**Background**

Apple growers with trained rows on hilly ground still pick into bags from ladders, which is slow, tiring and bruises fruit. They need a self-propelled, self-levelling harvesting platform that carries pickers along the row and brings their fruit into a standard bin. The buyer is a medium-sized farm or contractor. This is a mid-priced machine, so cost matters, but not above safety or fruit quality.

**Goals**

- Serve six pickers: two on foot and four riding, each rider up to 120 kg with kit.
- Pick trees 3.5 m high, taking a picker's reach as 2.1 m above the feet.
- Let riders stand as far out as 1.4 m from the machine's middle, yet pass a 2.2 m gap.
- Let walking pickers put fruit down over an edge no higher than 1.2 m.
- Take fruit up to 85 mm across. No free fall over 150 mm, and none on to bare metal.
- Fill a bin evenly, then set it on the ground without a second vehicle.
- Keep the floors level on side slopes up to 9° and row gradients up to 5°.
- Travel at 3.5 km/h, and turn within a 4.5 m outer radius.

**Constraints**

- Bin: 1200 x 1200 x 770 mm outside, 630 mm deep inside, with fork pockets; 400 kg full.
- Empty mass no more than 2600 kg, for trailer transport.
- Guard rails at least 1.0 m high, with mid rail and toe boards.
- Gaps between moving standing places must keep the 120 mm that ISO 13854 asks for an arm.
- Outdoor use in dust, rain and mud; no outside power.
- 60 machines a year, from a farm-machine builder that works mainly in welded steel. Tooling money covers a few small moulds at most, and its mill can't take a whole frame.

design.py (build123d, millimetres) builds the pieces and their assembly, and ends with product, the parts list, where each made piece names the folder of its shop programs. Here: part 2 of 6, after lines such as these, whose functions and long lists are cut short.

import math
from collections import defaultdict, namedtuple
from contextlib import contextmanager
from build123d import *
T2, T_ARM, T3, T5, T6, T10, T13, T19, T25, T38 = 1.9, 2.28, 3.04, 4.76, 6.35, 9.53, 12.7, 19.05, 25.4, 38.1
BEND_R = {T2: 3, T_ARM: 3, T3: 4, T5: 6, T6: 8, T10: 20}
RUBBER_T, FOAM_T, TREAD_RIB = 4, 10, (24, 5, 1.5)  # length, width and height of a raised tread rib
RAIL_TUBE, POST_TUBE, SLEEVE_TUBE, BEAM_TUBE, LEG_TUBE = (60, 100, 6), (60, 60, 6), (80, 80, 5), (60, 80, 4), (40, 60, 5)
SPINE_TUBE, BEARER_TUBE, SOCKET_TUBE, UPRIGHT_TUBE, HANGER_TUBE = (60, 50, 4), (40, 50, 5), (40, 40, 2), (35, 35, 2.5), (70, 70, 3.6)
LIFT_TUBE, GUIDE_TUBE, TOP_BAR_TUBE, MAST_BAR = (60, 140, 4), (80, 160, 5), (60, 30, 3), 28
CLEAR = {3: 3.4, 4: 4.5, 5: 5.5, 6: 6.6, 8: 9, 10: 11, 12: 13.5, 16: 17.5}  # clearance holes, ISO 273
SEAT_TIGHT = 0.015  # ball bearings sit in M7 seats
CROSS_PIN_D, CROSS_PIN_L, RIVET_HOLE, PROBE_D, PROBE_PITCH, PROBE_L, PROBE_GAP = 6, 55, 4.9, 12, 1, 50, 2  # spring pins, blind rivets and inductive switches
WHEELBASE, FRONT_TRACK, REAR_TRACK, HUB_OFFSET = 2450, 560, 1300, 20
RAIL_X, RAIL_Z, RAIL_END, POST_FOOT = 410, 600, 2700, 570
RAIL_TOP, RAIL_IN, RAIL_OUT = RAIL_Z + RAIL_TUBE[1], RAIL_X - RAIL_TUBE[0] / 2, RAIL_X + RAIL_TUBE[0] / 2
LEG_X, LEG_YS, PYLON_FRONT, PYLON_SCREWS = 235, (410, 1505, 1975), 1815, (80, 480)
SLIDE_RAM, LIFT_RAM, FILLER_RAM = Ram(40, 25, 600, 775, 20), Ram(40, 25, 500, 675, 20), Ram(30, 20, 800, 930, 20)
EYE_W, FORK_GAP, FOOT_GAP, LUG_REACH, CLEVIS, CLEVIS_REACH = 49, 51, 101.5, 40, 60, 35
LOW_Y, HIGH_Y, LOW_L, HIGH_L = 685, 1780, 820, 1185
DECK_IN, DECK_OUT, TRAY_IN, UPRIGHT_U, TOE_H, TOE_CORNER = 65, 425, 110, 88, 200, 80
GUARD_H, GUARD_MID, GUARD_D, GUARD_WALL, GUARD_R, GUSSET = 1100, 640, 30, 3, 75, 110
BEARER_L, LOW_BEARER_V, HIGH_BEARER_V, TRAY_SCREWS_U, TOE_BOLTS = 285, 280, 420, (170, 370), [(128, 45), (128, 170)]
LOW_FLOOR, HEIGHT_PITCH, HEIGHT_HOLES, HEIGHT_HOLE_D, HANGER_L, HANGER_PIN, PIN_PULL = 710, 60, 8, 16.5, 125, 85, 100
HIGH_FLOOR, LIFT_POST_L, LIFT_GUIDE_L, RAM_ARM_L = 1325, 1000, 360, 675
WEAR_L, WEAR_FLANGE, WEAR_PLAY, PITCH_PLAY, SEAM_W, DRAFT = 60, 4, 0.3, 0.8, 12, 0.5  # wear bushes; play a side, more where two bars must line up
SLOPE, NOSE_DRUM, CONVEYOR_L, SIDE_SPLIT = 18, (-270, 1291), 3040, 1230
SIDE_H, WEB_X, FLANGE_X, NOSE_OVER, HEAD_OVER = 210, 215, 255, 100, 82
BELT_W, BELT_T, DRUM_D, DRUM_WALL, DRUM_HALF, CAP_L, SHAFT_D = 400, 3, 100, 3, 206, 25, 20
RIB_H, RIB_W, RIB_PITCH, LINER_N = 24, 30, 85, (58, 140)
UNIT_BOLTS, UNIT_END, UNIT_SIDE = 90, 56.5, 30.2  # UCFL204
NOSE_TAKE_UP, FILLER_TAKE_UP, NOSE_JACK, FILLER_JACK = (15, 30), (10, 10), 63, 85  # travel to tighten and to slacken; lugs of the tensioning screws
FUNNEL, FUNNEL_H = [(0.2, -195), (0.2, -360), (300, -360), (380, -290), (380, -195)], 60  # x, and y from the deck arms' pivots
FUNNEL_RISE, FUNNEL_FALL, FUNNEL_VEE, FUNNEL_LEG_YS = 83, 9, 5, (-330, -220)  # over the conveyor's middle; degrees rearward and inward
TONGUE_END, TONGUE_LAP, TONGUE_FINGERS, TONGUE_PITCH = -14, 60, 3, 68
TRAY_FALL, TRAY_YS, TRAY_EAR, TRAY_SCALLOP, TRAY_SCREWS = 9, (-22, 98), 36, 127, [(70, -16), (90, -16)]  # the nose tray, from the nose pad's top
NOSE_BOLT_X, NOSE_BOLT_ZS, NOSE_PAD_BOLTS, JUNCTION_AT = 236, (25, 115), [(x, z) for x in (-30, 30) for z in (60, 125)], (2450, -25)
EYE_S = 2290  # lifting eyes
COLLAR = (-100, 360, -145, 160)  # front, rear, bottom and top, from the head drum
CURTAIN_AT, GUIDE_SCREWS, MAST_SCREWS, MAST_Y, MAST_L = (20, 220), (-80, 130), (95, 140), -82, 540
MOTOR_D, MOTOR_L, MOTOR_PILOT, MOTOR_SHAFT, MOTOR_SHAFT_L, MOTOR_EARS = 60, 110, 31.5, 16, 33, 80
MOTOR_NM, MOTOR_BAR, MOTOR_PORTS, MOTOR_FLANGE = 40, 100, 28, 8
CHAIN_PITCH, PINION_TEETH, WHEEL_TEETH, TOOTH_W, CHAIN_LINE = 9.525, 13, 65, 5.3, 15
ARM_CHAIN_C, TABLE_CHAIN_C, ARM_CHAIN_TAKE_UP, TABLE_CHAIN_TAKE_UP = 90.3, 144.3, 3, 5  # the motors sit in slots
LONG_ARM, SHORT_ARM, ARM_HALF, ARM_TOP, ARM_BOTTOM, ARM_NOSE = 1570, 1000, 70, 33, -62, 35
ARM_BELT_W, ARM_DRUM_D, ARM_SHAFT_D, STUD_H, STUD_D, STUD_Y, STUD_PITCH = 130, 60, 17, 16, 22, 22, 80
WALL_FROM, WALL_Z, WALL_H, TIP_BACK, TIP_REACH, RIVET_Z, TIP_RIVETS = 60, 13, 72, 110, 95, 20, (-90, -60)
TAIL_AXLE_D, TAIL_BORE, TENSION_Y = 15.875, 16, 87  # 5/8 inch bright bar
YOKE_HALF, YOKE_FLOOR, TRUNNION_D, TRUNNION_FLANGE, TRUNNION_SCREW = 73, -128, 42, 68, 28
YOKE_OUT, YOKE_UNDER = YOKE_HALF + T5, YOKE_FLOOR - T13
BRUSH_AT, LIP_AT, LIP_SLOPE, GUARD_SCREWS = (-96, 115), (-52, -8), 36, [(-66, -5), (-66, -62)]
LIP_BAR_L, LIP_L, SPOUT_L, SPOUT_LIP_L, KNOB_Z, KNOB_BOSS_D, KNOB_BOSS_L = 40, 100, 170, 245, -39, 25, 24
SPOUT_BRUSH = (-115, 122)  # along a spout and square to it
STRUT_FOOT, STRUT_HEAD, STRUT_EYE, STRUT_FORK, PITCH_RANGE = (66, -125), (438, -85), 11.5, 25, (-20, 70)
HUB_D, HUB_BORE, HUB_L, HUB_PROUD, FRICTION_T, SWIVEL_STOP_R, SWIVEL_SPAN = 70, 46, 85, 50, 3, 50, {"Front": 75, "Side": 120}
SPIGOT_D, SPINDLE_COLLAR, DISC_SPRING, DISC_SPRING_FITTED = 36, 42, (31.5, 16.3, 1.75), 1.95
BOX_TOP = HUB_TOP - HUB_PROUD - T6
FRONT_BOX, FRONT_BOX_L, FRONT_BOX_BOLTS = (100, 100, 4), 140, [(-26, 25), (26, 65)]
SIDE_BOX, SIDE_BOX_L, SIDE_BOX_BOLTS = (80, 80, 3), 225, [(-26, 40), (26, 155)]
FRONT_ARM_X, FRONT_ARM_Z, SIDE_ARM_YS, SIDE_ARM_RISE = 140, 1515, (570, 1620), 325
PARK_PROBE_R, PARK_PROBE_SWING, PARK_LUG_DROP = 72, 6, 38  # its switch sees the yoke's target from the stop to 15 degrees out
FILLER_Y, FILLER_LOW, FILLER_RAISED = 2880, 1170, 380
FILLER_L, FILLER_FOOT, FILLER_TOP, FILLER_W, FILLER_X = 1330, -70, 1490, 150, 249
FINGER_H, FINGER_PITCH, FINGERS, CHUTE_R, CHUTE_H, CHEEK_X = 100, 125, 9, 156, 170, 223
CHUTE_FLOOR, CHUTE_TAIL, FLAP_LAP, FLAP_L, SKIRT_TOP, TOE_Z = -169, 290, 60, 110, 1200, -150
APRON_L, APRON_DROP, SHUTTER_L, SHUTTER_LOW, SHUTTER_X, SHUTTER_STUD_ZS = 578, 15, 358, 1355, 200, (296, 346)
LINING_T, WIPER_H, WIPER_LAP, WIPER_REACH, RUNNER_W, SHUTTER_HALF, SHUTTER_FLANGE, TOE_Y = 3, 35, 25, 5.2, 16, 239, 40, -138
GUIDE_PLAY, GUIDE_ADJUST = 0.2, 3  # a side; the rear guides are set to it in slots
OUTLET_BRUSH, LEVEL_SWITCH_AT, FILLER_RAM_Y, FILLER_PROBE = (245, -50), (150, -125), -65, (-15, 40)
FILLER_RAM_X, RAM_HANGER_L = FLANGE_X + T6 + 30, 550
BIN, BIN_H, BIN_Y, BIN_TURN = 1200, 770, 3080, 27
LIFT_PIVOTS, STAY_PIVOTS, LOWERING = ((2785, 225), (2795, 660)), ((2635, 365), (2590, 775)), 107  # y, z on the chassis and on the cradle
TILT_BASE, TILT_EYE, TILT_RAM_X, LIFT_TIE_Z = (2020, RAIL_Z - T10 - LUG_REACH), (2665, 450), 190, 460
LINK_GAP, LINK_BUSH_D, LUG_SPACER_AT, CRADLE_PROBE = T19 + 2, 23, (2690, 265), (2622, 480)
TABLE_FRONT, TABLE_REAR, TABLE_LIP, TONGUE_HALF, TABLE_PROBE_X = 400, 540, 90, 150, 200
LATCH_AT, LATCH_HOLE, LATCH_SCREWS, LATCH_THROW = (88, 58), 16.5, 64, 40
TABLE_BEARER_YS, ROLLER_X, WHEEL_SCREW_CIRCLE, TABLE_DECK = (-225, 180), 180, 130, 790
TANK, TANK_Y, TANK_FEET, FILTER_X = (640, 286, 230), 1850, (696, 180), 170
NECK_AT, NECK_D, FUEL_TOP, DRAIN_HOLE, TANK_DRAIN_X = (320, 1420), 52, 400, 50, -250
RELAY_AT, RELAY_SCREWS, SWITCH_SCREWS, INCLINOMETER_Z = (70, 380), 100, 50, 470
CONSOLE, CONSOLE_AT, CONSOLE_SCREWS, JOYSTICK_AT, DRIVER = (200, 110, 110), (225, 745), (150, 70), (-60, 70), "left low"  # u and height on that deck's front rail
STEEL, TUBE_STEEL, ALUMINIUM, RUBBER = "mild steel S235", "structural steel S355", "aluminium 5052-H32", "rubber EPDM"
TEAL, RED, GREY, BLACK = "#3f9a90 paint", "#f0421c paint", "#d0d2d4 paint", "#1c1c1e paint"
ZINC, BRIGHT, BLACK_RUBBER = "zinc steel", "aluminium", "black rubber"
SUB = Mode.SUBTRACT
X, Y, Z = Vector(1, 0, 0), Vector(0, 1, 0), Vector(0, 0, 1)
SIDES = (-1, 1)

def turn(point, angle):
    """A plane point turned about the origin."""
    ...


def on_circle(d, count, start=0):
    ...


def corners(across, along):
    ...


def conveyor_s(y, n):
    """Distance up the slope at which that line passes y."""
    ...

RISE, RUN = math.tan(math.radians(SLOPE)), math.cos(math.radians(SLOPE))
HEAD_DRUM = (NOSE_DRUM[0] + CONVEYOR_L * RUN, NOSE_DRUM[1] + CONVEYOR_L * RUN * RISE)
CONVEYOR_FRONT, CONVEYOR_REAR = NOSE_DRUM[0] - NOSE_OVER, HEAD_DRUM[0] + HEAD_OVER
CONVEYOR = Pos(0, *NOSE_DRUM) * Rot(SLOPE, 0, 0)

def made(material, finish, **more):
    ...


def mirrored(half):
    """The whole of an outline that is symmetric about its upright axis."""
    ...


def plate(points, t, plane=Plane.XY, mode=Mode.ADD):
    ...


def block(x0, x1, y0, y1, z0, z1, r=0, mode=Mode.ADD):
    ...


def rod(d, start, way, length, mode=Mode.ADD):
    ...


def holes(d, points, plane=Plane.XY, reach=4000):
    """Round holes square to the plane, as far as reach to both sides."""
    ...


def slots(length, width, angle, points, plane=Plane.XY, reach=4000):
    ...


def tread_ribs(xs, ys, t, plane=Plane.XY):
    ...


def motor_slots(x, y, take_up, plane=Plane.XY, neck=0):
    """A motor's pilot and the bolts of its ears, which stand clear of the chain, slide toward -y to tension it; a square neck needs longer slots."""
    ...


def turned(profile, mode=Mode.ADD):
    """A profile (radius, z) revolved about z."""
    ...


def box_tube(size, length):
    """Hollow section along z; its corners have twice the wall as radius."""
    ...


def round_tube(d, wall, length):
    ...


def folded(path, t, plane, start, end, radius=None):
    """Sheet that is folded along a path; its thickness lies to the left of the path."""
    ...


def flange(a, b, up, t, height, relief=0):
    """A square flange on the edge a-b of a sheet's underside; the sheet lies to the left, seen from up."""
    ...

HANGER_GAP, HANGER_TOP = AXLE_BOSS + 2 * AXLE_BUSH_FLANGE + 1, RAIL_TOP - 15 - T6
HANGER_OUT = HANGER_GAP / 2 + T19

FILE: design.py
@made(STEEL, RED)
def make_post_foot():
    """Keeps a low deck from sliding off its post."""
    with BuildPart() as foot:
        block(-35, 35, -35, 35, -T6, 0, 8)
        holes(CLEAR[10], [(0, 0)])
    return foot.part


@made(TUBE_STEEL, RED)
def make_deck_hanger():
    with BuildPart() as hanger:
        box_tube(HANGER_TUBE, HANGER_L)
        holes(HEIGHT_HOLE_D, [(0, HANGER_PIN)], Plane.XZ)
    return hanger.part


@made(TUBE_STEEL, RED)
def make_lift_guide():
    with BuildPart() as guide:
        box_tube(GUIDE_TUBE, LIFT_GUIDE_L)
        holes(6, [(0, WEAR_L / 2), (0, LIFT_GUIDE_L - WEAR_L / 2)], Plane.YZ.offset(GUIDE_TUBE[0] / 2), 10)
    return guide.part


@made(TUBE_STEEL, RED)
def make_lift_post():
    with BuildPart() as post:
        box_tube(LIFT_TUBE, LIFT_POST_L)
    return post.part


@made(TUBE_STEEL, RED)
def make_ram_arm():
    with BuildPart() as arm:
        box_tube(POST_TUBE, RAM_ARM_L)
    return arm.part


@made(TUBE_STEEL, RED)
def make_low_spine():
    with BuildPart() as spine:
        box_tube(SPINE_TUBE, LOW_L)
    return spine.part


@made(TUBE_STEEL, RED)
def make_high_spine():
    with BuildPart() as spine:
        box_tube(SPINE_TUBE, HIGH_L)
    return spine.part


@made(TUBE_STEEL, RED)
def make_deck_bearer():
    with BuildPart() as bearer:
        box_tube(BEARER_TUBE, BEARER_L)
        holes(5, [(0, u - DECK_IN - SPINE_TUBE[0]) for u in TRAY_SCREWS_U], Plane.XZ.offset(-25), 10)
    return bearer.part


@made(TUBE_STEEL, RED)
def make_rail_socket():
    with BuildPart() as socket:
        box_tube(SOCKET_TUBE, TOE_H)
        holes(CLEAR[8], [(0, TOE_H - 40)], Plane.XZ)
    return socket.part


def tray(length):
    """Deck floor with toe boards on its ends, corners and outer side."""
    bend = BEND_R[T3] + T3
    end, out = length / 2 - bend, DECK_OUT - bend
    floor = [(TRAY_IN, -end), (out - TOE_CORNER, -end), (out, TOE_CORNER - end), (out, end - TOE_CORNER), (out - TOE_CORNER, end), (TRAY_IN, end)]
    plate(floor, T3)
    for a, b in zip(floor, floor[1:]):
        flange(a, b, Z, T3, TOE_H, relief=3)
    holes(CLEAR[8], TOE_BOLTS, Plane.XZ)
    reach = int(end - 100) // 70 * 70 + 35
    tread_ribs(range(140, 381, 70), range(-reach, reach + 1, 70), T3)
    holes(CLEAR[5], [(u, s * (LOW_BEARER_V if length == LOW_L else HIGH_BEARER_V)) for u in TRAY_SCREWS_U for s in SIDES])


@made(ALUMINIUM, BRIGHT)
def make_low_tray():
    with BuildPart() as deck:
        tray(LOW_L)
    return deck.part


@made(ALUMINIUM, BRIGHT)
def make_high_tray():
    with BuildPart() as deck:
        tray(HIGH_L)
    return deck.part


INNER_TOE_U = DECK_IN + 9  # on the flat of the spine, clear of the guard's lock nuts


def inner_toe(length):
    """Toe board between the rail sockets on a deck's inner side"""
    half = length / 2 - SOCKET_TUBE[1]
    block(0, T2, -half, half, 0, TOE_H)


@made(STEEL, RED)
def make_low_toe_board():
    with BuildPart() as board:
        inner_toe(LOW_L)
    return board.part


@made(STEEL, RED)
def make_high_toe_board():
    with BuildPart() as board:
        inner_toe(HIGH_L)
    return board.part


@made(STEEL, RED)
def make_toe_tab():
    """Ties a toe board's end to its rail socket."""
    root = UPRIGHT_U + SOCKET_TUBE[0] / 2
    with BuildPart() as tab:
        plate([(root, 25), (root + 36, 25, 8), (root + 36, TOE_H - 10, 8), (root, TOE_H - 10)], T10, Plane.XZ.offset(-T10 / 2))
        holes(8, TOE_BOLTS, Plane.XZ)
    return tab.part


@made(TUBE_STEEL, GREY)
def make_rail_upright():
    with BuildPart() as upright:
        box_tube(UPRIGHT_TUBE, GUARD_H + 5)
        holes(CLEAR[8], [(0, TOE_H - 40)], Plane.XZ)
    return upright.part


HOOP_REACH = DECK_OUT + 15 - UPRIGHT_U - UPRIGHT_TUBE[0] / 2


def upright_v(length):
    return (length - SOCKET_TUBE[1]) / 2


def hoop(length):
    v = upright_v(length)
    with BuildLine() as path:
        FilletPolyline((0, -v), (HOOP_REACH, -v), (HOOP_REACH, v), (0, v), radius=GUARD_R)
    with BuildSketch(Plane(origin=(0, -v, 0), z_dir=X)) as section:
        Circle(GUARD_D / 2)
        Circle(GUARD_D / 2 - GUARD_WALL, mode=SUB)
    sweep(section.sketch, path.line)


@made(TUBE_STEEL, GREY)
def make_low_hoop():
    with BuildPart() as rail:
        hoop(LOW_L)
    return rail.part


@made(TUBE_STEEL, GREY)
def make_high_hoop():
    with BuildPart() as rail:
        hoop(HIGH_L)
    return rail.part


@made(STEEL, GREY)
def make_low_back_rail():
    with BuildPart() as rail:
        round_tube(GUARD_D, GUARD_WALL, 2 * upright_v(LOW_L) - UPRIGHT_TUBE[1])
    return rail.part


@made(STEEL, GREY)
def make_high_back_rail():
    with BuildPart() as rail:
        round_tube(GUARD_D, GUARD_WALL, 2 * upright_v(HIGH_L) - UPRIGHT_TUBE[1])
    return rail.part


@made(STEEL, GREY)
def make_rail_gusset():
    with BuildPart() as gusset:
        plate([(0, 0), (0, -GUSSET), (GUSSET, -GUSSET, 10), (GUSSET, 0)], T3, Plane.XZ.offset(-T3 / 2))
        holes(CLEAR[5], [(GUSSET / 2 + s * SWITCH_SCREWS / 2, -GUSSET / 2) for s in SIDES], Plane.XZ)
    return gusset.part


CONSOLE_HOLES = [(CONSOLE_AT[0] + u, CONSOLE_AT[1] + z) for u, z in corners(*CONSOLE_SCREWS)]


@made(STEEL, GREY)
def make_console_plate():
    """Stands in the corner of the front post and the mid rail, so that the driver faces forward inside the guard"""
    root, foot = UPRIGHT_U + UPRIGHT_TUBE[0] / 2, GUARD_MID + GUARD_D / 2
    end, top = (middle + size / 2 for middle, size in zip(CONSOLE_AT, CONSOLE))
    with BuildPart() as bracket:
        plate([(root, foot), (end, foot), (end, top, 10), (root, top)], T5, Plane.XZ.offset(-T5 / 2))
        holes(CLEAR[5], CONSOLE_HOLES, Plane.XZ)
    return bracket.part


# ---------------------------------------------------------------- central conveyor: y up the slope, z square to it

def conveyor_side(start, end):
    """A length of the left side channel, with its web at x = 0 and its leg bolts."""
    half, wide = SIDE_H / 2, FLANGE_X - WEB_X
    folded([(wide, half), (0, half), (0, -half), (wide, -half)], T3, Plane.XZ, -end, -start)
    bolts = [(LEG_X - WEB_X, s) for s in (conveyor_s(y, -half - T10) for y in LEG_YS) if start < s < end]
    holes(CLEAR[8], bolts, Plane.XY.offset(-half), 10)


def plumb_end(y, beyond):
    """Cuts a side channel off so that its end stands upright at y."""
    half, web = SIDE_H / 2, SIDE_H / 2 - 10
    low, high = conveyor_s(y, -web if beyond < 0 else -half), conveyor_s(y, half if beyond < 0 else web)
    plate([(low, -half), (low, -web), (conveyor_s(y, 10 - web), 10 - web), (conveyor_s(y, web - 10), web - 10), (high, web), (high, half),
           (high + beyond, half), (low + beyond, -half)], FLANGE_X - WEB_X, Plane.YZ, SUB)


def tension_slots(angle, bolt_angle, take_up):
    """Slots for a flanged bearing unit that is pushed along to tension a belt."""
    y, z = turn(((take_up[1] - take_up[0]) / 2, 0), angle)
    slots(26 + sum(take_up), 26, angle, [(y, z)], Plane.YZ)
    slots(CLEAR[10] + sum(take_up), CLEAR[10], angle, [(y + a, z + b) for a, b in on_circle(UNIT_BOLTS, 2, bolt_angle)], Plane.YZ)


def unit_holes(at, angle):
    holes(36, [at], Plane.YZ)
    holes(CLEAR[10], [(at[0] + a, at[1] + b) for a, b in on_circle(UNIT_BOLTS, 2, angle)], Plane.YZ)


def motor_holes(at, angle):
    holes(MOTOR_PILOT + 0.3, [at], Plane.YZ)
    holes(CLEAR[6], [(at[0] + a, at[1] + b) for a, b in on_circle(MOTOR_EARS, 2, angle)], Plane.YZ)


@made(STEEL, TEAL)
def make_left_lower_side():
    with BuildPart() as side:
        conveyor_side(-160, SIDE_SPLIT)
        plumb_end(CONVEYOR_FRONT, -150)
        tension_slots(0, 90, NOSE_TAKE_UP)
        holes(CLEAR[5], TRAY_SCREWS, Plane(CONVEYOR.inverse() * NOSE_TRAY * Plane.YZ.location))
    return side.part


@made(STEEL, TEAL)
def make_right_lower_side():
    with BuildPart() as side:
        add(make_left_lower_side())
        mirror(about=Plane.YZ, mode=Mode.REPLACE)
    return side.part


@made(STEEL, TEAL)
def make_left_upper_side():
    with BuildPart() as side:
        conveyor_side(SIDE_SPLIT, CONVEYOR_L + 140)
        plumb_end(CONVEYOR_REAR, 150)
        holes(CLEAR[8], [(LEG_X - WEB_X, EYE_S)], Plane.XY.offset(SIDE_H / 2), 10)
        unit_holes((CONVEYOR_L, 0), 0)
    return side.part


@made(STEEL, TEAL)
def make_right_upper_side():
    with BuildPart() as side:
        conveyor_side(SIDE_SPLIT, CONVEYOR_L + 140)
        plumb_end(CONVEYOR_REAR, 150)
        holes(CLEAR[8], [(LEG_X - WEB_X, EYE_S)], Plane.XY.offset(SIDE_H / 2), 10)
        motor_holes((CONVEYOR_L, 0), 0)
        holes(CLEAR[5], [(JUNCTION_AT[0] + s * SWITCH_SCREWS / 2, JUNCTION_AT[1]) for s in SIDES], Plane.YZ)
        mirror(about=Plane.YZ, mode=Mode.REPLACE)
    return side.part


BED_L, BED_WINDOW = CONVEYOR_L / 2 - 85, (330, 300)
BED_STARTS, LINER_START = (90, BED_L + 100), 20


def conveyor_bed(start, y):
    """Under the deck arms' lips the belt spans a window, and gives when fruit lands on it"""
    top, middle = DRUM_D / 2 - 0.5, conveyor_s(y, DRUM_D / 2) - start + 50
    folded([(WEB_X, 0), (WEB_X, top), (-WEB_X, top), (-WEB_X, 0)], T2, Plane.XZ, -BED_L, 0)
    block(-BED_WINDOW[0] / 2, BED_WINDOW[0] / 2, middle - BED_WINDOW[1] / 2, middle + BED_WINDOW[1] / 2, 0, top, 60, SUB)


@made(STEEL, TEAL)
def make_lower_bed():
    with BuildPart() as bed:
        conveyor_bed(BED_STARTS[0], SIDE_ARM_YS[0])
    return bed.part


@made(STEEL, TEAL)
def make_upper_bed():
    with BuildPart() as bed:
        conveyor_bed(BED_STARTS[1], SIDE_ARM_YS[1])
    return bed.part


def liner(length, lead):
    high = LINER_N[1] - LINER_N[0]
    plate([(0, 0), (length, 0), (length, high), (lead, high, 30) if lead else (0, high)] + [(0, high - lead)] * bool(lead), RUBBER_T, Plane.YZ.offset(-RUBBER_T / 2))


@made(RUBBER, BLACK_RUBBER)
def make_lower_liner():
    with BuildPart() as strip:
        liner(SIDE_SPLIT - LINER_START, 30)
    return strip.part


@made(RUBBER, BLACK_RUBBER)
def make_upper_liner():
    with BuildPart() as strip:
        liner(CONVEYOR_L + 40 - SIDE_SPLIT, 0)
    return strip.part


@made(STEEL, BLACK)
def make_left_funnel():
    """Half of a padded tray close under the deck arms' lips. It falls inward and rearward to the rising belt; fruit from below passes under it."""
    with BuildPart() as funnel:
        plate(FUNNEL, T2)
        for a, b in zip(FUNNEL[1:], FUNNEL[2:]):
            flange(a, b, Z, T2, FUNNEL_H, relief=6)
    return funnel.part


@made(STEEL, BLACK)
def make_right_funnel():
    with BuildPart() as funnel:
        add(make_left_funnel())
        mirror(about=Plane.YZ, mode=Mode.REPLACE)
    return funnel.part


def funnel_place(side):
    """From the conveyor's middle line between the deck arms' pivots."""
    return Pos(0, 0, FUNNEL_RISE) * Rot(-FUNNEL_FALL, 0, 0) * Rot(0, -side * FUNNEL_VEE, 0)


@made(STEEL, TEAL)
def make_funnel_leg():
    """Stands on a side channel's flange"""
    up = Plane(funnel_place(1)).z_dir
    foot = [(y, y * RISE + SIDE_H / 2 / RUN) for y in FUNNEL_LEG_YS]
    top = [(y, FUNNEL_RISE - (up.X * (LEG_X - T5 / 2) + up.Y * y) / up.Z) for y in FUNNEL_LEG_YS]
    with BuildPart() as post:
        plate(foot + top[::-1], T5, Plane.YZ.offset(-T5 / 2))
    return post.part


@made("foam", BLACK_RUBBER)
def make_funnel_pad():
    with BuildPart() as pad:
        plate([(max(x, 1.5), y) for x, y in FUNNEL], FOAM_T, Plane.XY.offset(-FOAM_T / 2))  # closed-cell
    return pad.part


@made("foam", BLACK_RUBBER)
def make_funnel_cushion():
    half = math.dist(*FUNNEL[1:3]) / 2 - 7
    with BuildPart() as cushion:
        plate(mirrored([(half, T2 + FOAM_T), (half, FUNNEL_H + 5, 10)]), FOAM_T, Plane.XZ.offset(-FOAM_T / 2))  # closed-cell
    return cushion.part


@made(RUBBER, BLACK_RUBBER)
def make_funnel_tongue():
    """Two-ply belting that carries a funnel's slope on to the ribs; fruit that is on the belt lifts its fingers"""
    root = FUNNEL[0][1]
    with BuildPart() as tongue:
        block(1.5, TONGUE_FINGERS * TONGUE_PITCH, root - TONGUE_LAP, TONGUE_END, -RUBBER_T / 2, RUBBER_T / 2, 8)
        slots(2 * (TONGUE_END - root - 15), 3, 90, [(k * TONGUE_PITCH, TONGUE_END) for k in range(1, TONGUE_FINGERS)])
    return tongue.part


NOSE_PLATE = Pos(0, CONVEYOR_FRONT, FRONT_ARM_Z + BOX_TOP - FRONT_BOX_L)
NOSE_PAD_TOP = FRONT_BOX_L + 75
NOSE_TRAY = NOSE_PLATE * Pos(0, -T13, NOSE_PAD_TOP) * Rot(-TRAY_FALL, 0, 0)


def tray_scallops():
    """Room for the front arms' yokes to swing."""
    holes(2 * TRAY_SCALLOP, [(side * FRONT_ARM_X, -FRONT_BOX[0] / 2) for side in SIDES])
    for side in SIDES:
        block(side * FRONT_ARM_X, side * FLANGE_X, TRAY_YS[0], TRAY_YS[1] - TRAY_EAR, -50, 50, mode=SUB)


@made(STEEL, BLACK)
def make_nose_tray():
    """Lies under the front arms' lips over their whole swing, covers the nose plate and the gap behind it, and falls to the belt behind the drum's crest"""
    with BuildPart() as tray:
        folded([(WEB_X, -25), (WEB_X, T3), (-WEB_X, T3), (-WEB_X, -25)], T3, Plane.XZ, -TRAY_YS[1], -TRAY_YS[0])
        tray_scallops()
        holes(5, TRAY_SCREWS, Plane.YZ)
    return tray.part


@made("foam", BLACK_RUBBER)
def make_nose_cushion():
    half = WEB_X - RUBBER_T - 1
    with BuildPart() as cushion:
        block(-half, half, TRAY_YS[0], TRAY_YS[1] + FOAM_T, 0, FOAM_T)  # closed-cell
        tray_scallops()
    return cushion.part


@made(STEEL, TEAL)
def make_jack_lug():
    with BuildPart() as lug:
        block(-11, 13, -16, 16, 0, T10)
        holes(8, [(0, 0)])
    return lug.part


@made("stainless steel 304", "stainless steel")
def make_nose_plate():
    """Closes the conveyor's foot and carries the two front arms."""
    with BuildPart() as nose:
        plate([(x, z, 6) for x, z in mirrored([(FLANGE_X, -10), (FLANGE_X, FRONT_BOX_L)])], T13, Plane.XZ)
        holes(10, [(s * FRONT_ARM_X + across, z) for s in SIDES for across, z in FRONT_BOX_BOLTS], Plane.XZ)
        holes(CLEAR[10], [(s * NOSE_BOLT_X, z) for s in SIDES for z in NOSE_BOLT_ZS], Plane.XZ)
        holes(8, NOSE_PAD_BOLTS, Plane.XZ)
    return nose.part


@made(STEEL, TEAL)
def make_nose_flange():
    """Closes a side channel's foot and takes the nose plate's bolts."""
    half = NOSE_BOLT_X - WEB_X - T3
    with BuildPart() as end:
        block(-half, half, 0, T10, 0, FRONT_BOX_L)
        holes(10, [(0, z) for z in NOSE_BOLT_ZS], Plane.XZ)
    return end.part


@made(STEEL, ZINC)
def make_nose_pad():
    """Stiffens the nose plate between the pivot boxes; its tongue stands between the hubs and props the nose tray."""
    with BuildPart() as pad:
        plate(mirrored([(45, -50, 4), (45, FRONT_BOX_L, 4), (14, FRONT_BOX_L, 4), (14, NOSE_PAD_TOP, 10)]), T6, Plane.XZ)
        holes(CLEAR[8], NOSE_PAD_BOLTS + [(0, -20)], Plane.XZ)
    return pad.part


@made(STEEL, TEAL)
def make_arm_pad():
    """Bridges a side channel's flanges and carries a deck arm."""
    foot = SIDE_ARM_RISE + BOX_TOP - SIDE_BOX_L
    with BuildPart() as pad:
        plate([(y, z + y * RISE, 5) for y, z in mirrored([(40, -118), (40, 118)])], T10, Plane.YZ.offset(-T10 / 2))
        holes(10, [(across, foot + z) for across, z in SIDE_BOX_BOLTS], Plane.YZ)
    return pad.part


GUIDE_SCREW_Y = FILLER_W / 2 + 13


@made(STEEL, TEAL)
def make_collar_plate():
    """One cheek of the collar in which the filler slides; the origin lies on the head drum."""
    front, rear, bottom, top = COLLAR
    y, z = CURTAIN_AT
    with BuildPart() as collar:
        plate([(front, bottom - 10), (100, bottom + 25), (rear, bottom + 25, 10), (rear, top, 10), (y + 18, top), (y + 18, z + 18, 10), (y - 18, z + 18, 10), (y - 18, top), (front, top, 10)],
              T6, Plane.YZ.offset(-T6 / 2))
        holes(130, [(0, 0)], Plane.YZ)
        holes(CLEAR[6], [(FILLER_Y - HEAD_DRUM[0] - GUIDE_SCREW_Y, h) for h in GUIDE_SCREWS] + [CURTAIN_AT], Plane.YZ)
        slots(CLEAR[6] + GUIDE_ADJUST, CLEAR[6], 0, [(FILLER_Y - HEAD_DRUM[0] + GUIDE_SCREW_Y, h) for h in GUIDE_SCREWS], Plane.YZ)
        holes(6, [(MAST_Y, h) for h in MAST_SCREWS], Plane.YZ)
        holes(PROBE_D, [(FILLER_Y - HEAD_DRUM[0] + FILLER_PROBE[0], FILLER_PROBE[1])], Plane.YZ)
    return collar.part


GUIDE_FACE = round(FILLER_W / 2 + GUIDE_PLAY - GUIDE_SCREW_Y, 1)
GUIDE_SECTION, GUIDE_L = [(0, -32), (5.2, -32), (5.2, GUIDE_FACE), (25, GUIDE_FACE), (25, 12), (0, 12)], 270


@made("acetal (POM)", "white plastic")
def make_filler_guide():
    with BuildPart() as guide:
        plate(GUIDE_SECTION, GUIDE_L, Plane.XY.offset(-GUIDE_L / 2))
        holes(6, [(0, s * (GUIDE_SCREWS[1] - GUIDE_SCREWS[0]) / 2) for s in SIDES], Plane.YZ)
    return guide.part


APRON_TOP, SHUTTER_GAP = HEAD_DRUM[1] - APRON_DROP, 0.4
SHUTTER_Z = FILLER_LOW + FILLER_RAISED + TOE_Z
SHUTTER_TRAVEL = FILLER_LOW + FILLER_RAM.stroke + TOE_Z - SHUTTER_LOW + 5


@made(STEEL, TEAL)
def make_apron():
    """Fixed top of the front wall of the filler's shaft; the shutter's studs run in its slots"""
    low, high = SHUTTER_LOW + SHUTTER_STUD_ZS[0], SHUTTER_LOW + SHUTTER_STUD_ZS[1] + SHUTTER_TRAVEL
    with BuildPart() as apron:
        plate(mirrored([(WEB_X + 12, -APRON_L, 20), (WEB_X + 12, 0)]), T5, Plane.XZ.offset(-T5))
        slots(high - low + 8, 8.6, 90, [(s * SHUTTER_X, (low + high) / 2 - APRON_TOP) for s in SIDES], Plane.XZ)
    return apron.part


@made(STEEL, TEAL)
def make_apron_runner():
    """One of two on which the shutter slides, clear of the apron's lining"""
    with BuildPart() as runner:
        plate(mirrored([(RUNNER_W / 2, 12 - APRON_L, 3), (RUNNER_W / 2, 0, 3)]), T3, Plane.XZ.offset(-T3))
    return runner.part


@made("foam", BLACK_RUBBER)
def make_apron_lining():
    """Closed-cell with a smooth skin, like the other linings; it stands above the apron's top edge"""
    with BuildPart() as lining:
        plate(mirrored([(SHUTTER_X - 6, -APRON_L), (SHUTTER_X - 6, 8, 5)]), LINING_T, Plane.XZ.offset(-LINING_T))
    return lining.part


SHUTTER_STUDS = [(s * SHUTTER_X, z) for s in SIDES for z in SHUTTER_STUD_ZS]


@made(STEEL, BLACK)
def make_shutter():
    """Hangs from the apron down to the chute of the lowered filler; its flanges ride up on the filler's toes. Neither it nor the chute rises above the apron"""
    with BuildPart() as shutter:
        folded([(-SHUTTER_HALF, SHUTTER_FLANGE), (-SHUTTER_HALF, 0), (SHUTTER_HALF, 0), (SHUTTER_HALF, SHUTTER_FLANGE)], T5, Plane.XY, 0, SHUTTER_L)
        holes(5, SHUTTER_STUDS, Plane.XZ)
    return shutter.part


LINING_HALF = WEB_X - 1
WIPER_SECTION = [(0, -WIPER_LAP), (LINING_T, -WIPER_LAP), (LINING_T, 0), (0.6 - WIPER_REACH, WIPER_H), (-WIPER_REACH, WIPER_H), (0, 0)]


@made("foam", BLACK_RUBBER)
def make_shutter_lining():
    with BuildPart() as lining:
        plate(mirrored([(LINING_HALF, 0), (LINING_HALF, SHUTTER_L - WIPER_LAP)]), LINING_T, Plane.XZ.offset(-LINING_T))
    return lining.part


@made(RUBBER, BLACK_RUBBER)
def make_shaft_wiper():
    """A feathered lip over the top edge of the shutter and of the chute; it leans to the lining above, and leads the fruit on at 12 degrees"""
    with BuildPart() as wiper:
        plate(WIPER_SECTION, 2 * LINING_HALF, Plane.XY.offset(-LINING_HALF))
    return wiper.part


@made(TUBE_STEEL, TEAL)
def make_ram_hanger():
    with BuildPart() as hanger:
        box_tube(LEG_TUBE, RAM_HANGER_L)
    return hanger.part


@made("aluminium 6061-T6", GREY)
def make_antenna_mast():
    with BuildPart() as mast:
        Box(MAST_BAR, MAST_BAR, MAST_L, align=(Align.CENTER, Align.CENTER, Align.MIN))
        holes(CLEAR[6], [(0, z - MAST_SCREWS[0] + 15) for z in MAST_SCREWS] + [(0, MAST_L - z) for z in (15, 45)], Plane.YZ)
    return mast.part


@made(STEEL, ZINC)
def make_drum_tube():
    with BuildPart() as tube:
        round_tube(DRUM_D, DRUM_WALL, 2 * (DRUM_HALF - CAP_L))
    return tube.part


def drum_cap(bore):
    """End of a drum, with a spigot for the tube and a set screw"""
    r, spigot, end = DRUM_D / 2, DRUM_D / 2 - DRUM_WALL - 0.15, CAP_L + 8
    turned([(bore / 2 + 0.5, 0), (r - 1, 0), (r, 1), (r, CAP_L), (spigot, CAP_L), (spigot, end - 1), (spigot - 1, end), (bore / 2, end), (bore / 2, 0.5)])
    rod(8, (0, 0, 11), X, r, SUB)
    rod(CLEAR[8], (26, 0, 11), X, r, SUB)


@made(STEEL, ZINC)
def make_drum_cap():
    with BuildPart() as cap:
        drum_cap(SHAFT_D)
    return cap.part


KEY_W, KEY_TOP = 5, 10.3  # DIN 6885 keyway in a 16 mm bore


@made(STEEL, ZINC)
def make_drive_cap():
    with BuildPart() as cap:
        drum_cap(MOTOR_SHAFT)
        block(0, KEY_TOP, -KEY_W / 2, KEY_W / 2, 0, CAP_L + 8, mode=SUB)
    return cap.part


SHAFT_END, STUB_L, SHAFT_PLAY = 248, 75, 0.02


@made("stainless steel 304", "stainless steel")
def make_drum_shaft():
    with BuildPart() as shaft:
        rod(SHAFT_D - SHAFT_PLAY, (0, 0, 0), Z, 2 * SHAFT_END)
    return shaft.part


@made("stainless steel 304", "stainless steel")
def make_drum_stub():
    with BuildPart() as stub:
        rod(SHAFT_D - SHAFT_PLAY, (0, 0, 0), Z, STUB_L)
    return stub.part


# ---------------------------------------------------------------- bin filler

def filler_side():
    half, wide = FILLER_W / 2, FILLER_X - WEB_X
    folded([(wide, half), (0, half), (0, -half), (wide, -half)], T3, Plane.XY, FILLER_FOOT, FILLER_TOP)
    tension_slots(90, 90, FILLER_TAKE_UP)


@made(STEEL, RED)
def make_left_filler_side():
    with BuildPart() as side:
        filler_side()
        unit_holes((0, FILLER_L), 90)
    return side.part


@made(STEEL, RED)
def make_right_filler_side():
    with BuildPart() as side:
        filler_side()
        motor_holes((0, FILLER_L), 90)
        mirror(about=Plane.YZ, mode=Mode.REPLACE)
    return side.part


@made(TUBE_STEEL, RED)
def make_filler_tie():
    with BuildPart() as tie:
        box_tube(POST_TUBE, 2 * WEB_X)
    return tie.part


@made(TUBE_STEEL, RED)
def make_filler_top_bar():
    with BuildPart() as bar:
        box_tube(TOP_BAR_TUBE, 2 * FILLER_RAM_X + CLEVIS)
    return bar.part


def outlet_cheek():
    """Side of the chute and of the outlet"""
    out, half, rear = CHUTE_R + T2, FILLER_W / 2, OUTLET_BRUSH[0] + 70
    plate([(-out, CHUTE_H), (-out, CHUTE_FLOOR, 8), (rear, CHUTE_FLOOR, 20), (rear, 20, 40), (half, 60), (half, FILLER_FOOT), (-half, FILLER_FOOT), (-half, CHUTE_H)], T3, Plane.YZ.offset(-T3 / 2))


@made(STEEL, RED)
def make_filler_toe():
    """Stands out from a cheek, well behind the apron, and lifts the shutter by its flange"""
    with BuildPart() as toe:
        plate([(0, -15), (20, -15, 4), (20, 15, 4), (0, 15)], T10, Plane.XY.offset(-T10))
    return toe.part


@made(STEEL, BLACK)
def make_filler_skirt():
    """Closes a side of the fruit's way down, from the conveyor's head to the chute."""
    with BuildPart() as skirt:
        plate([(-CHUTE_R - T2, CHUTE_H), (-FILLER_W / 2, CHUTE_H), (-FILLER_W / 2, SKIRT_TOP), (-CHUTE_R - T2, SKIRT_TOP, 40)], T3, Plane.YZ.offset(-T3 / 2))
    return skirt.part


@made(STEEL, RED)
def make_left_outlet_cheek():
    with BuildPart() as cheek:
        outlet_cheek()
        unit_holes(OUTLET_BRUSH, 0)
        holes(CLEAR[5], [(LEVEL_SWITCH_AT[0] + s * SWITCH_SCREWS / 2, LEVEL_SWITCH_AT[1]) for s in SIDES], Plane.YZ)
    return cheek.part


@made(STEEL, RED)
def make_right_outlet_cheek():
    with BuildPart() as cheek:
        outlet_cheek()
        motor_holes(OUTLET_BRUSH, 0)
    return cheek.part


@made(STEEL, RED)
def make_chute():
    out = CHUTE_R + T2
    with BuildPart() as chute:
        folded([(-out, CHUTE_H), (-out, CHUTE_FLOOR), (CHUTE_TAIL, CHUTE_FLOOR)], T2, Plane.YZ, -CHEEK_X, CHEEK_X, CHUTE_R)
    return chute.part

@made("foam", BLACK_RUBBER)
def make_chute_lining():
    floor = CHUTE_FLOOR + T2
    with BuildPart() as lining:
        folded([(-CHUTE_R, CHUTE_H - WIPER_LAP), (-CHUTE_R, floor), (CHUTE_TAIL, floor)], LINING_T, Plane.YZ, -LINING_HALF, LINING_HALF, CHUTE_R - LINING_T)
    return lining.part


@made(RUBBER, BLACK_RUBBER)
def make_outlet_flap():
    with BuildPart() as flap:
        block(-WEB_X, WEB_X, 0, FLAP_L, 0, RUBBER_T, 15)
    return flap.part


# ---------------------------------------------------------------- turntable and its lowering linkage

LINK_X, LINK_SIDE = RAIL_IN - T10 - LINK_GAP / 2, (LINK_GAP + T10) / 2
CRADLE_FRONT, CRADLE_Z = BIN_Y + TABLE_BEARER_YS[0] - POST_TUBE[0] / 2, TABLE_DECK - POST_TUBE[1] / 2
TABLE_HALF = BIN / 2 + 2
TABLE_OUT = TABLE_HALF + BEND_R[T10] + T10


@made(TUBE_STEEL, TEAL)
def make_tilt_lug():
    """Two of them form the chassis' fork for a lift arm and its stay."""
    (ay, az), (cy, cz), back = LIFT_PIVOTS[0], STAY_PIVOTS[0], WHEELBASE + HANGER_OUT
    with BuildPart() as lug:
        plate([(back, HANGER_TOP), (back, RAIL_Z), (cy - 40, RAIL_Z - 60), (cy - 40, cz - 30, 30), (ay - 120, az - 5, 40), (ay, az - 42, 30), (ay + 45, az - 15, 25), (ay + 25, az + 45, 25),
               (RAIL_END, cz, 60), (RAIL_END, RAIL_Z + 30), (RAIL_END - 100, HANGER_TOP)], T10, Plane.YZ.offset(-T10 / 2))
        holes(20, [LIFT_PIVOTS[0], STAY_PIVOTS[0]], Plane.YZ)
        holes(PROBE_D, [CRADLE_PROBE], Plane.YZ)
    return lug.part


@made(STEEL, TEAL)
def make_lug_spacer():
    with BuildPart() as spacer:
        block(-45, 45, -15, 15, 0, LINK_GAP)
    return spacer.part


def link(pivots, width, waist):
    """A bar up z from its lower bush."""
    length, r = math.dist(*pivots), width / 2
    plate(mirrored([(r, -r, r - 3), (waist / 2, length / 2, 100), (r, length + r, r - 3)]), T19, Plane.YZ.offset(-T19 / 2))
    holes(LINK_BUSH_D, [(0, 0), (0, length)], Plane.YZ)


@made(TUBE_STEEL, TEAL)
def make_lift_arm():
    with BuildPart() as arm:
        link(LIFT_PIVOTS, 60, 90)
    return arm.part


@made(TUBE_STEEL, TEAL)
def make_lift_stay():
    with BuildPart() as stay:
        link(STAY_PIVOTS, 50, 56)
    return stay.part


@made(TUBE_STEEL, TEAL)
def make_lift_tie():
    """Carries the ram's torque to both lift arms."""
    with BuildPart() as tie:
        box_tube(RAIL_TUBE, 2 * LINK_X - T19)
    return tie.part


@made(TUBE_STEEL, TEAL)
def make_lift_lever():
    root, middle = LIFT_PIVOTS[0][0] - RAIL_TUBE[0] / 2 - TILT_EYE[0], LIFT_TIE_Z - TILT_EYE[1]
    with BuildPart() as lever:
        plate([(-32, -32, 28), (root, middle - 38), (root, middle + 38), (-32, 30, 28)], T10, Plane.YZ.offset(-T10 / 2))
        holes(25, [(0, 0)], Plane.YZ)
    return lever.part


@made(TUBE_STEEL, TEAL)
def make_cradle_horn():
    """Two of them form the cradle's fork for a lift arm and its stay."""
    (by, bz), (dy, dz), seat = LIFT_PIVOTS[1], STAY_PIVOTS[1], TABLE_DECK - POST_TUBE[1]
    with BuildPart() as horn:
        plate([(dy - 30, dz + 30, 25), (dy - 30, dz - 22, 25), (by + 20, bz - 55, 30), (CRADLE_FRONT + 45, seat), (CRADLE_FRONT, seat), (CRADLE_FRONT, TABLE_DECK)], T10, Plane.YZ.offset(-T10 / 2))
        holes(20, [LIFT_PIVOTS[1], STAY_PIVOTS[1]], Plane.YZ)
    return horn.part


@made(TUBE_STEEL, TEAL)
def make_cradle_bearer():
    with BuildPart() as bearer:
        box_tube(POST_TUBE, 2 * RAIL_IN)
    return bearer.part


@made(TUBE_STEEL, TEAL)
def make_tilt_beam():
    with BuildPart() as beam:
        box_tube(POST_TUBE, TABLE_BEARER_YS[1] - TABLE_BEARER_YS[0] - POST_TUBE[0])
    return beam.part


@made(STEEL, TEAL)
def make_switch_target():
    with BuildPart() as target:
        block(-12, 12, -12, 12, 0, T10, 3)
    return target.part


@made(STEEL, TEAL)
def make_table_deck():
    front, rear = TABLE_BEARER_YS
    with BuildPart() as deck:
        plate(mirrored([(125, front - 10, 10), (TABLE_PROBE_X + 20, -70, 10), (TABLE_PROBE_X + 20, 30, 10), (125, rear + 10, 10)]), T6)
        holes(HUB_D + 0.4, [(0, 0)])
        holes(PROBE_D, [(TABLE_PROBE_X, 0)])
        motor_slots(0, -TABLE_CHAIN_C, TABLE_CHAIN_TAKE_UP, neck=6)
    return deck.part


@made(TUBE_STEEL, TEAL)
def make_turntable():
    """Upturned edges hold the bin at both sides and in front, two latch bolts through the side edges keep it from sliding back; the spindle's weld is dressed flush."""
    floor = mirrored([(TONGUE_HALF, -TABLE_HALF), (TONGUE_HALF, -TABLE_FRONT), (TABLE_HALF, -TABLE_FRONT), (TABLE_HALF, TABLE_REAR)])
    with BuildPart() as table:
        plate(floor, T10)
        for k in (0, 3, 5):
            flange(floor[k - 1], floor[k], Z, T10, TABLE_LIP)
        holes(SPIGOT_D + 0.3, [(0, 0)])
        holes(8, on_circle(WHEEL_SCREW_CIRCLE, 4))
        holes(LATCH_HOLE, [LATCH_AT], Plane.YZ)
        holes(8, [(LATCH_AT[0] + s * LATCH_SCREWS / 2, LATCH_AT[1]) for s in SIDES], Plane.YZ)
    return table.part


# ---------------------------------------------------------------- picking arms

@made(TUBE_STEEL, ZINC)
def make_front_pivot_box():
    with BuildPart() as box:
        box_tube(FRONT_BOX, FRONT_BOX_L)
        holes(CLEAR[10], FRONT_BOX_BOLTS, Plane.YZ)
        holes(CLEAR[10], [(0, FRONT_BOX_L + KNOB_Z)], Plane.XZ)
    return box.part


@made(STEEL, ZINC)
def make_knob_boss():
    """Its knob is screwed in against the spindle's nut to lock a front arm for the road."""
    with BuildPart() as boss:
        rod(KNOB_BOSS_D, (0, 0, 0), Z, KNOB_BOSS_L)
        holes(10, [(0, 0)])
    return boss.part


@made(TUBE_STEEL, ZINC)
def make_side_pivot_box():
    with BuildPart() as box:
        box_tube(SIDE_BOX, SIDE_BOX_L)
        holes(CLEAR[10], SIDE_BOX_BOLTS, Plane.YZ)
    return box.part


CRUSH_D, CRUSH_WALL = 16, 2.5  # keeps a bolt from squeezing its box


@made(STEEL, ZINC)
def make_front_crush_tube():
    with BuildPart() as tube:
        round_tube(CRUSH_D, CRUSH_WALL, FRONT_BOX[0] - 2 * FRONT_BOX[2])
    return tube.part


@made(STEEL, ZINC)
def make_side_crush_tube():
    with BuildPart() as tube:
        round_tube(CRUSH_D, CRUSH_WALL, SIDE_BOX[0] - 2 * SIDE_BOX[2])
    return tube.part


def box_lid(size):
    half = size[0] / 2
    block(-half, half, -half, half, 0, T6, 2 * size[2])
    holes(HUB_D + 0.4, [(0, 0)])


@made(STEEL, ZINC)
def make_front_pivot_lid():
    with BuildPart() as lid:
        box_lid(FRONT_BOX)
    return lid.part


@made(STEEL, ZINC)
def make_side_pivot_lid():
    with BuildPart() as lid:
        box_lid(SIDE_BOX)
    return lid.part


HUB_SEAT, HUB_SEAT_LS = 52 - SEAT_TIGHT, (16, 15)


@made(TUBE_STEEL, ZINC)
def make_swivel_hub():
    """Seats for two 6205 bearings; its top lies at z = 0."""
    r, seat, (upper, lower) = HUB_D / 2, HUB_SEAT / 2, HUB_SEAT_LS
    with BuildPart() as hub:
        turned([(26.5, -HUB_L), (r, -HUB_L), (r, 0), (26.5, 0), (seat, -0.5), (seat, -upper), (HUB_BORE / 2, -upper), (HUB_BORE / 2, lower - HUB_L), (seat, lower - HUB_L), (seat, 0.5 - HUB_L)])
    return hub.part


SPINDLE_D, SPINDLE_SEAT, SPINDLE_THREAD, RELIEF_D, RELIEF_W = 25.004, FRICTION_T + HUB_L - 3, 28, 13, 4


@made("alloy steel 42CrMo4", ZINC)
def make_swivel_spindle():
    """Ground to j5, a push fit in its bearings, so that the disc spring under its M16 nut loads the friction ring"""
    seat, end, spigot = -SPINDLE_SEAT, -SPINDLE_SEAT - SPINDLE_THREAD, SPIGOT_D / 2
    with BuildPart() as spindle:
        turned([(0, end), (6.5, end), (8, end + 1.5), (8, seat - RELIEF_W), (RELIEF_D / 2, seat - RELIEF_W), (RELIEF_D / 2, seat),
                (12, seat), (SPINDLE_D / 2, seat + 0.5), (SPINDLE_D / 2, -FRICTION_T), (SPINDLE_COLLAR / 2, -FRICTION_T), (SPINDLE_COLLAR / 2, 0),
                (spigot, 0), (spigot, T10 - 3), (spigot - 3, T10), (0, T10)])
    return spindle.part


@made("acetal (POM)", "black plastic")
def make_friction_ring():
    with BuildPart() as ring:
        round_tube(HUB_D, (HUB_D - SPINDLE_COLLAR - 0.4) / 2, FRICTION_T)
    return ring.part


def stop_ring(span):
    """The yoke's stop screw swings in its gap, which is centred on +x"""
    with BuildSketch() as ring:
        Circle(SWIVEL_STOP_R + 4)
        SlotArc(CenterArc((0, 0), SWIVEL_STOP_R, -span / 2, span, mode=Mode.PRIVATE), 16.1, mode=SUB)
        Circle(HUB_D / 2 + 0.2, mode=SUB)
    extrude(ring.sketch, amount=T6)


@made(STEEL, ZINC)
def make_stop_ring():
    with BuildPart() as ring:
        stop_ring(SWIVEL_SPAN["Side"])
    return ring.part


@made(STEEL, ZINC)
def make_front_stop_ring():
    with BuildPart() as ring:
        stop_ring(SWIVEL_SPAN["Front"])
    return ring.part


@made(STEEL, ZINC)
def make_switch_lug():
    """On a deck arm's hub; it holds the switch that tells when the arm is parked"""
    with BuildPart() as lug:
        plate([(HUB_D / 4, -14), (PARK_PROBE_R + 14, -14, 12), (PARK_PROBE_R + 14, 14, 12), (HUB_D / 4, 14)], T6)
        holes(HUB_D, [(0, 0)])
        holes(PROBE_D, [(PARK_PROBE_R, 0)])
    return lug.part


YOKE_END, CHEEK_END = 45, 53


@made(STEEL, ZINC)
def make_yoke_floor():
    with BuildPart() as floor:
        block(-YOKE_END, YOKE_END, -YOKE_HALF, YOKE_HALF, YOKE_UNDER, YOKE_FLOOR)
        holes(SPIGOT_D + 0.3, [(0, 0)])
        holes(10, [(0, -SWIVEL_STOP_R)])
    return floor.part


@made(STEEL, ZINC)
def make_arm_target():
    """Under a deck arm's yoke, for its switch"""
    with BuildPart() as target:
        block(-12, 12, -10, 10, 0, T10, 3)
    return target.part


def yoke_cheek(y):
    """A cheek of the yoke from y on, with its holes for the trunnion and the brush."""
    x, z = BRUSH_AT
    plate([(-YOKE_END, YOKE_UNDER), (YOKE_END, YOKE_UNDER), (CHEEK_END, -110), (CHEEK_END, 38, 38), (x + 14, 38, 8), (x + 14, z + 14, 10), (x - 14, z + 14, 10), (x - 14, -45, 10), (-CHEEK_END, -110)],
          T5, Plane.XZ.offset(-y - T5))
    holes(TRUNNION_D + 0.3, [(0, 0)], Plane.XZ)
    holes(4, [(-TRUNNION_SCREW, 0)], Plane.XZ)
    holes(CLEAR[6], [BRUSH_AT], Plane.XZ)


@made(STEEL, ZINC)
def make_hose_cheek():
    with BuildPart() as cheek:
        yoke_cheek(-YOKE_OUT)
        slots(MOTOR_PORTS + 34, 34, 0, [(0, -ARM_CHAIN_C - 1)], Plane.XZ)  # passes two G3/8 fittings and their socket
    return cheek.part


@made(STEEL, ZINC)
def make_drive_cheek():
    with BuildPart() as cheek:
        yoke_cheek(YOKE_HALF)
        motor_slots(0, -ARM_CHAIN_C, ARM_CHAIN_TAKE_UP, Plane.XZ)
        holes(4, GUARD_SCREWS, Plane.XZ)
    return cheek.part


@made(STEEL, ZINC)
def make_strut_foot():
    edge, floor = YOKE_END - STRUT_FOOT[0], YOKE_FLOOR - STRUT_FOOT[1]
    with BuildPart() as foot:
        plate([(edge - 13, floor), (edge, floor), (edge, -14), (12, -14, 10), (12, 12, 10), (edge - 13, 12)], T6, Plane.XZ.offset(-T6 / 2))
        holes(8.3, [(0, 0)], Plane.XZ)
    return foot.part


@made(ALUMINIUM, BRIGHT)
def make_strut_lug():
    """Its long tail spreads the strut's thrust over the channel's floor."""
    top = ARM_BOTTOM - STRUT_HEAD[1]
    with BuildPart() as lug:
        plate([(-35, top), (-10, -12, 8), (25, -12), (185, top - 6), (185, top)], T6, Plane.XZ.offset(-T6 / 2))
        holes(8.3, [(0, 0)], Plane.XZ)
    return lug.part


LIP_PLANE = Plane(Pos(LIP_AT[0], 0, LIP_AT[1]) * Rot(0, -LIP_SLOPE, 0))


@made(STEEL, ZINC)
def make_lip_bar():
    with BuildPart() as bar:
        plate([(0, -YOKE_HALF), (0, YOKE_HALF), (-LIP_BAR_L, YOKE_HALF), (-LIP_BAR_L, -YOKE_HALF)], T5, LIP_PLANE.offset(-T5))
    return bar.part


@made(RUBBER, BLACK_RUBBER)
def make_lip():
    with BuildPart() as lip:
        plate([(0, -ARM_HALF), (0, ARM_HALF), (-LIP_L, ARM_HALF, 60), (-LIP_L, -ARM_HALF, 60)], RUBBER_T, LIP_PLANE)  # it stays on its own side at full swing
    return lip.part


@made(STEEL, ZINC)
def make_spout():
    """Carries a deck arm's long lip down to the central belt"""
    with BuildPart() as spout:
        folded([(-YOKE_HALF, 33), (-YOKE_HALF, -T2), (YOKE_HALF, -T2), (YOKE_HALF, 33)], T2, Plane.YZ, -SPOUT_L, -LIP_BAR_L)
    return spout.part


@made(STEEL, ZINC)
def make_brush_post():
    """Two of them hold the brush that stops the fruit at a spout's end."""
    x, z = SPOUT_BRUSH
    with BuildPart() as post:
        plate([(x - 14, 5, 3), (x + 14, 5, 3), (x + 14, z + 14, 10), (x - 14, z + 14, 10)], T5, Plane.XZ.offset(-T5 / 2))
        holes(CLEAR[6], [SPOUT_BRUSH], Plane.XZ)
    return post.part


@made(RUBBER, BLACK_RUBBER)
def make_spout_lip():
    half = ARM_HALF - 2
    with BuildPart() as lip:
        plate([(0, -half), (0, half), (-SPOUT_LIP_L, half, 40), (-SPOUT_LIP_L, -half, 40)], RUBBER_T)
    return lip.part


TRUNNION_L = YOKE_OUT - ARM_HALF + 1


@made("phosphor bronze", "bronze")
def make_trunnion():
    """The arm pitches on its outside; a 6003 bearing for the drum shaft sits inside"""
    r, seat = TRUNNION_D / 2, (35 - SEAT_TIGHT) / 2
    with BuildPart() as trunnion:
        turned([(14, -3), (TRUNNION_FLANGE / 2, -3), (TRUNNION_FLANGE / 2, 0), (r, 0), (r, TRUNNION_L - 0.5), (r - 0.5, TRUNNION_L), (18, TRUNNION_L), (seat, TRUNNION_L - 0.5), (seat, TRUNNION_L - 10), (14, TRUNNION_L - 10)])
        holes(CLEAR[4], [(-TRUNNION_SCREW, 0)])
    return trunnion.part


ARM_SHAFT_L, ARM_SHAFT_SEAT, ARM_DRUM_BORE = 186, MOTOR_SHAFT_L - CHAIN_LINE, ARM_SHAFT_D + 0.03
KEY_L, KEY_SEAT, KEY_Z, DRUM_PIN_Z = 14, 5, ARM_SHAFT_L - ARM_SHAFT_SEAT / 2, ARM_SHAFT_L - YOKE_HALF - MOTOR_SHAFT_L  # DIN 6885 keyseat


@made("stainless steel 303", "stainless steel")
def make_arm_shaft():
    r, end, step = ARM_SHAFT_D / 2 + 0.005, MOTOR_SHAFT / 2 - 0.01, ARM_SHAFT_L - ARM_SHAFT_SEAT
    with BuildPart() as shaft:
        turned([(0, 0), (r - 0.5, 0), (r, 0.5), (r, step), (end, step), (end, ARM_SHAFT_L - 0.5), (end - 0.5, ARM_SHAFT_L), (0, ARM_SHAFT_L)])
        slots(KEY_L, KEY_W, 90, [(0, KEY_Z)], Plane.YZ.offset(KEY_SEAT + KEY_W), KEY_W)
        holes(CROSS_PIN_D, [(0, DRUM_PIN_Z)], Plane.XZ)
    return shaft.part


def arm_roller(bore):
    r, half = ARM_DRUM_D / 2, ARM_HALF - 1.1
    turned([(bore / 2, -half), (11, -half), (11, 2 - half), (r, 2 - half), (r, half - 2), (11, half - 2), (11, half), (bore / 2, half)])


@made("aluminium 6061-T6", BRIGHT)
def make_arm_drum():
    with BuildPart() as drum:
        arm_roller(ARM_DRUM_BORE)
        holes(CROSS_PIN_D, [(0, 0)], Plane.YZ)
    return drum.part


@made("acetal (POM)", "black plastic")
def make_tail_roller():
    with BuildPart() as roller:
        arm_roller(TAIL_BORE)
    return roller.part


@made("stainless steel 303", "stainless steel")
def make_tail_axle():
    with BuildPart() as axle:
        Cylinder(TAIL_AXLE_D / 2, 2 * TENSION_Y + 18)
        holes(6, [(0, s * TENSION_Y) for s in SIDES], Plane.YZ)
    return axle.part


def wall_rivets(length):
    first, last, count = WALL_FROM + 25, length - TIP_BACK - 20, round(length / 450)
    return [first + (last - first) * k / count for k in range(count + 1)]


def rivet_holes(length):
    holes(RIVET_HOLE, [(x, RIVET_Z) for x in wall_rivets(length) + [length + x for x in TIP_RIVETS]], Plane.XZ)


def arm_channel(length):
    """An ear on each web lands on the lip bar when the arm is raised fully."""
    out, end = ARM_HALF + T_ARM, length + ARM_NOSE
    tip, root = (turn((point.X, point.Z), -PITCH_RANGE[1]) for point in (LIP_PLANE.origin + LIP_PLANE.x_dir * along for along in (-8, 18)))
    folded([(-out, tip[1]), (-out, ARM_BOTTOM), (out, ARM_BOTTOM), (out, tip[1])], T_ARM, Plane.YZ, -ARM_TOP, end)
    plate([(15, ARM_TOP), (-10, tip[1], 10), tip, root, (-ARM_TOP, 18, 20), (-ARM_TOP, -ARM_TOP + 2, 30), (20, -ARM_TOP + 2), (95, ARM_BOTTOM + 10), (95, ARM_BOTTOM), (length - 20, ARM_BOTTOM), (length - 20, ARM_BOTTOM + 8),
           (end - 8, -30), (end - 8, -14), (end, -14), (end, 11), (end - 8, 11), (end - 8, ARM_TOP)], 2 * out, Plane.XZ.offset(-out), Mode.INTERSECT)
    flange((end, ARM_HALF, 11), (end, ARM_HALF, -14), Y, T_ARM, 27)  # tabs for the tensioning screws
    flange((end, -ARM_HALF, -14), (end, -ARM_HALF, 11), -Y, T_ARM, 27)
    holes(CLEAR[6], [(s * TENSION_Y, 0) for s in SIDES], Plane.YZ)
    holes(TRUNNION_D + 0.5, [(0, 0)], Plane.XZ)
    slots(36, 16.3, 0, [(length, 0)], Plane.XZ)
    rivet_holes(length)


@made(ALUMINIUM, BRIGHT)
def make_long_channel():
    with BuildPart() as channel:
        arm_channel(LONG_ARM)
    return channel.part


@made(ALUMINIUM, BRIGHT)
def make_short_channel():
    with BuildPart() as channel:
        arm_channel(SHORT_ARM)
    return channel.part


def arm_bed(length):
    top = ARM_DRUM_D / 2 - 0.5
    folded([(ARM_HALF, 5), (ARM_HALF, top), (-ARM_HALF, top), (-ARM_HALF, 5)], T_ARM, Plane.YZ, 45, length - 45)
    rivet_holes(length)


@made(ALUMINIUM, BRIGHT)
def make_long_bed():
    with BuildPart() as bed:
        arm_bed(LONG_ARM)
    return bed.part


@made(ALUMINIUM, BRIGHT)
def make_short_bed():
    with BuildPart() as bed:
        arm_bed(SHORT_ARM)
    return bed.part


def arm_wall(length):
    plate([(WALL_FROM, WALL_Z), (length - TIP_BACK, WALL_Z), (length - TIP_BACK, WALL_Z + WALL_H), (WALL_FROM, WALL_Z + WALL_H)], RUBBER_T, Plane.XZ.offset(-RUBBER_T / 2))
    holes(RIVET_HOLE, [(x, RIVET_Z) for x in wall_rivets(length)], Plane.XZ)


@made("PP", "black plastic")
def make_tip_wall():
    """One strip, bent hot over a form, closes the rim round the tail roller."""
    out = ARM_HALF + T_ARM
    with BuildPart() as wall:
        folded([(-TIP_BACK, out), (TIP_REACH, out), (TIP_REACH, -out), (-TIP_BACK, -out)], RUBBER_T, Plane.XY, WALL_Z, WALL_Z + WALL_H, 64)
        holes(RIVET_HOLE, [(x, RIVET_Z) for x in TIP_RIVETS], Plane.XZ)
    return wall.part


@made(RUBBER, BLACK_RUBBER)
def make_long_wall():
    with BuildPart() as wall:
        arm_wall(LONG_ARM)
    return wall.part


@made(RUBBER, BLACK_RUBBER)
def make_short_wall():
    with BuildPart() as wall:
        arm_wall(SHORT_ARM)
    return wall.part


@made(STEEL, ZINC)
def make_chain_guard():
    half, deep, ends = MOTOR_EARS / 2 + 8, 32, (-ARM_CHAIN_C - ARM_CHAIN_TAKE_UP - 24, 33)
    with BuildPart() as guard:
        folded([(GUARD_SCREWS[0][0] - 10, 0), (-half, 0), (-half, deep), (half, deep), (half, 2)], T2, Plane.XY, *ends)
        for s, z in zip(SIDES, ends):
            x = s * (half - BEND_R[T2])
            flange((x, deep + T2, z), (-x, deep + T2, z), -Y, T2, deep - 2, relief=2)
        holes(CLEAR[4], GUARD_SCREWS, Plane.XZ)
    return guard.part


# ---------------------------------------------------------------- oil tank, battery strap and board

@made(STEEL, BLACK)
def make_tank_trough():
    length, wide, high = TANK
    with BuildPart() as trough:
        folded([(-wide / 2, high), (-wide / 2, 0), (wide / 2, 0), (wide / 2, high)], T3, Plane.YZ, -length / 2, length / 2)
        holes(CLEAR[12], [(TANK_DRAIN_X, 0)])
    return trough.part


@made(STEEL, BLACK)
def make_drain_boss():
    with BuildPart() as boss:
        block(-16, 16, -16, 16, -T10, 0, 8)
        holes(12, [(0, 0)])
    return boss.part
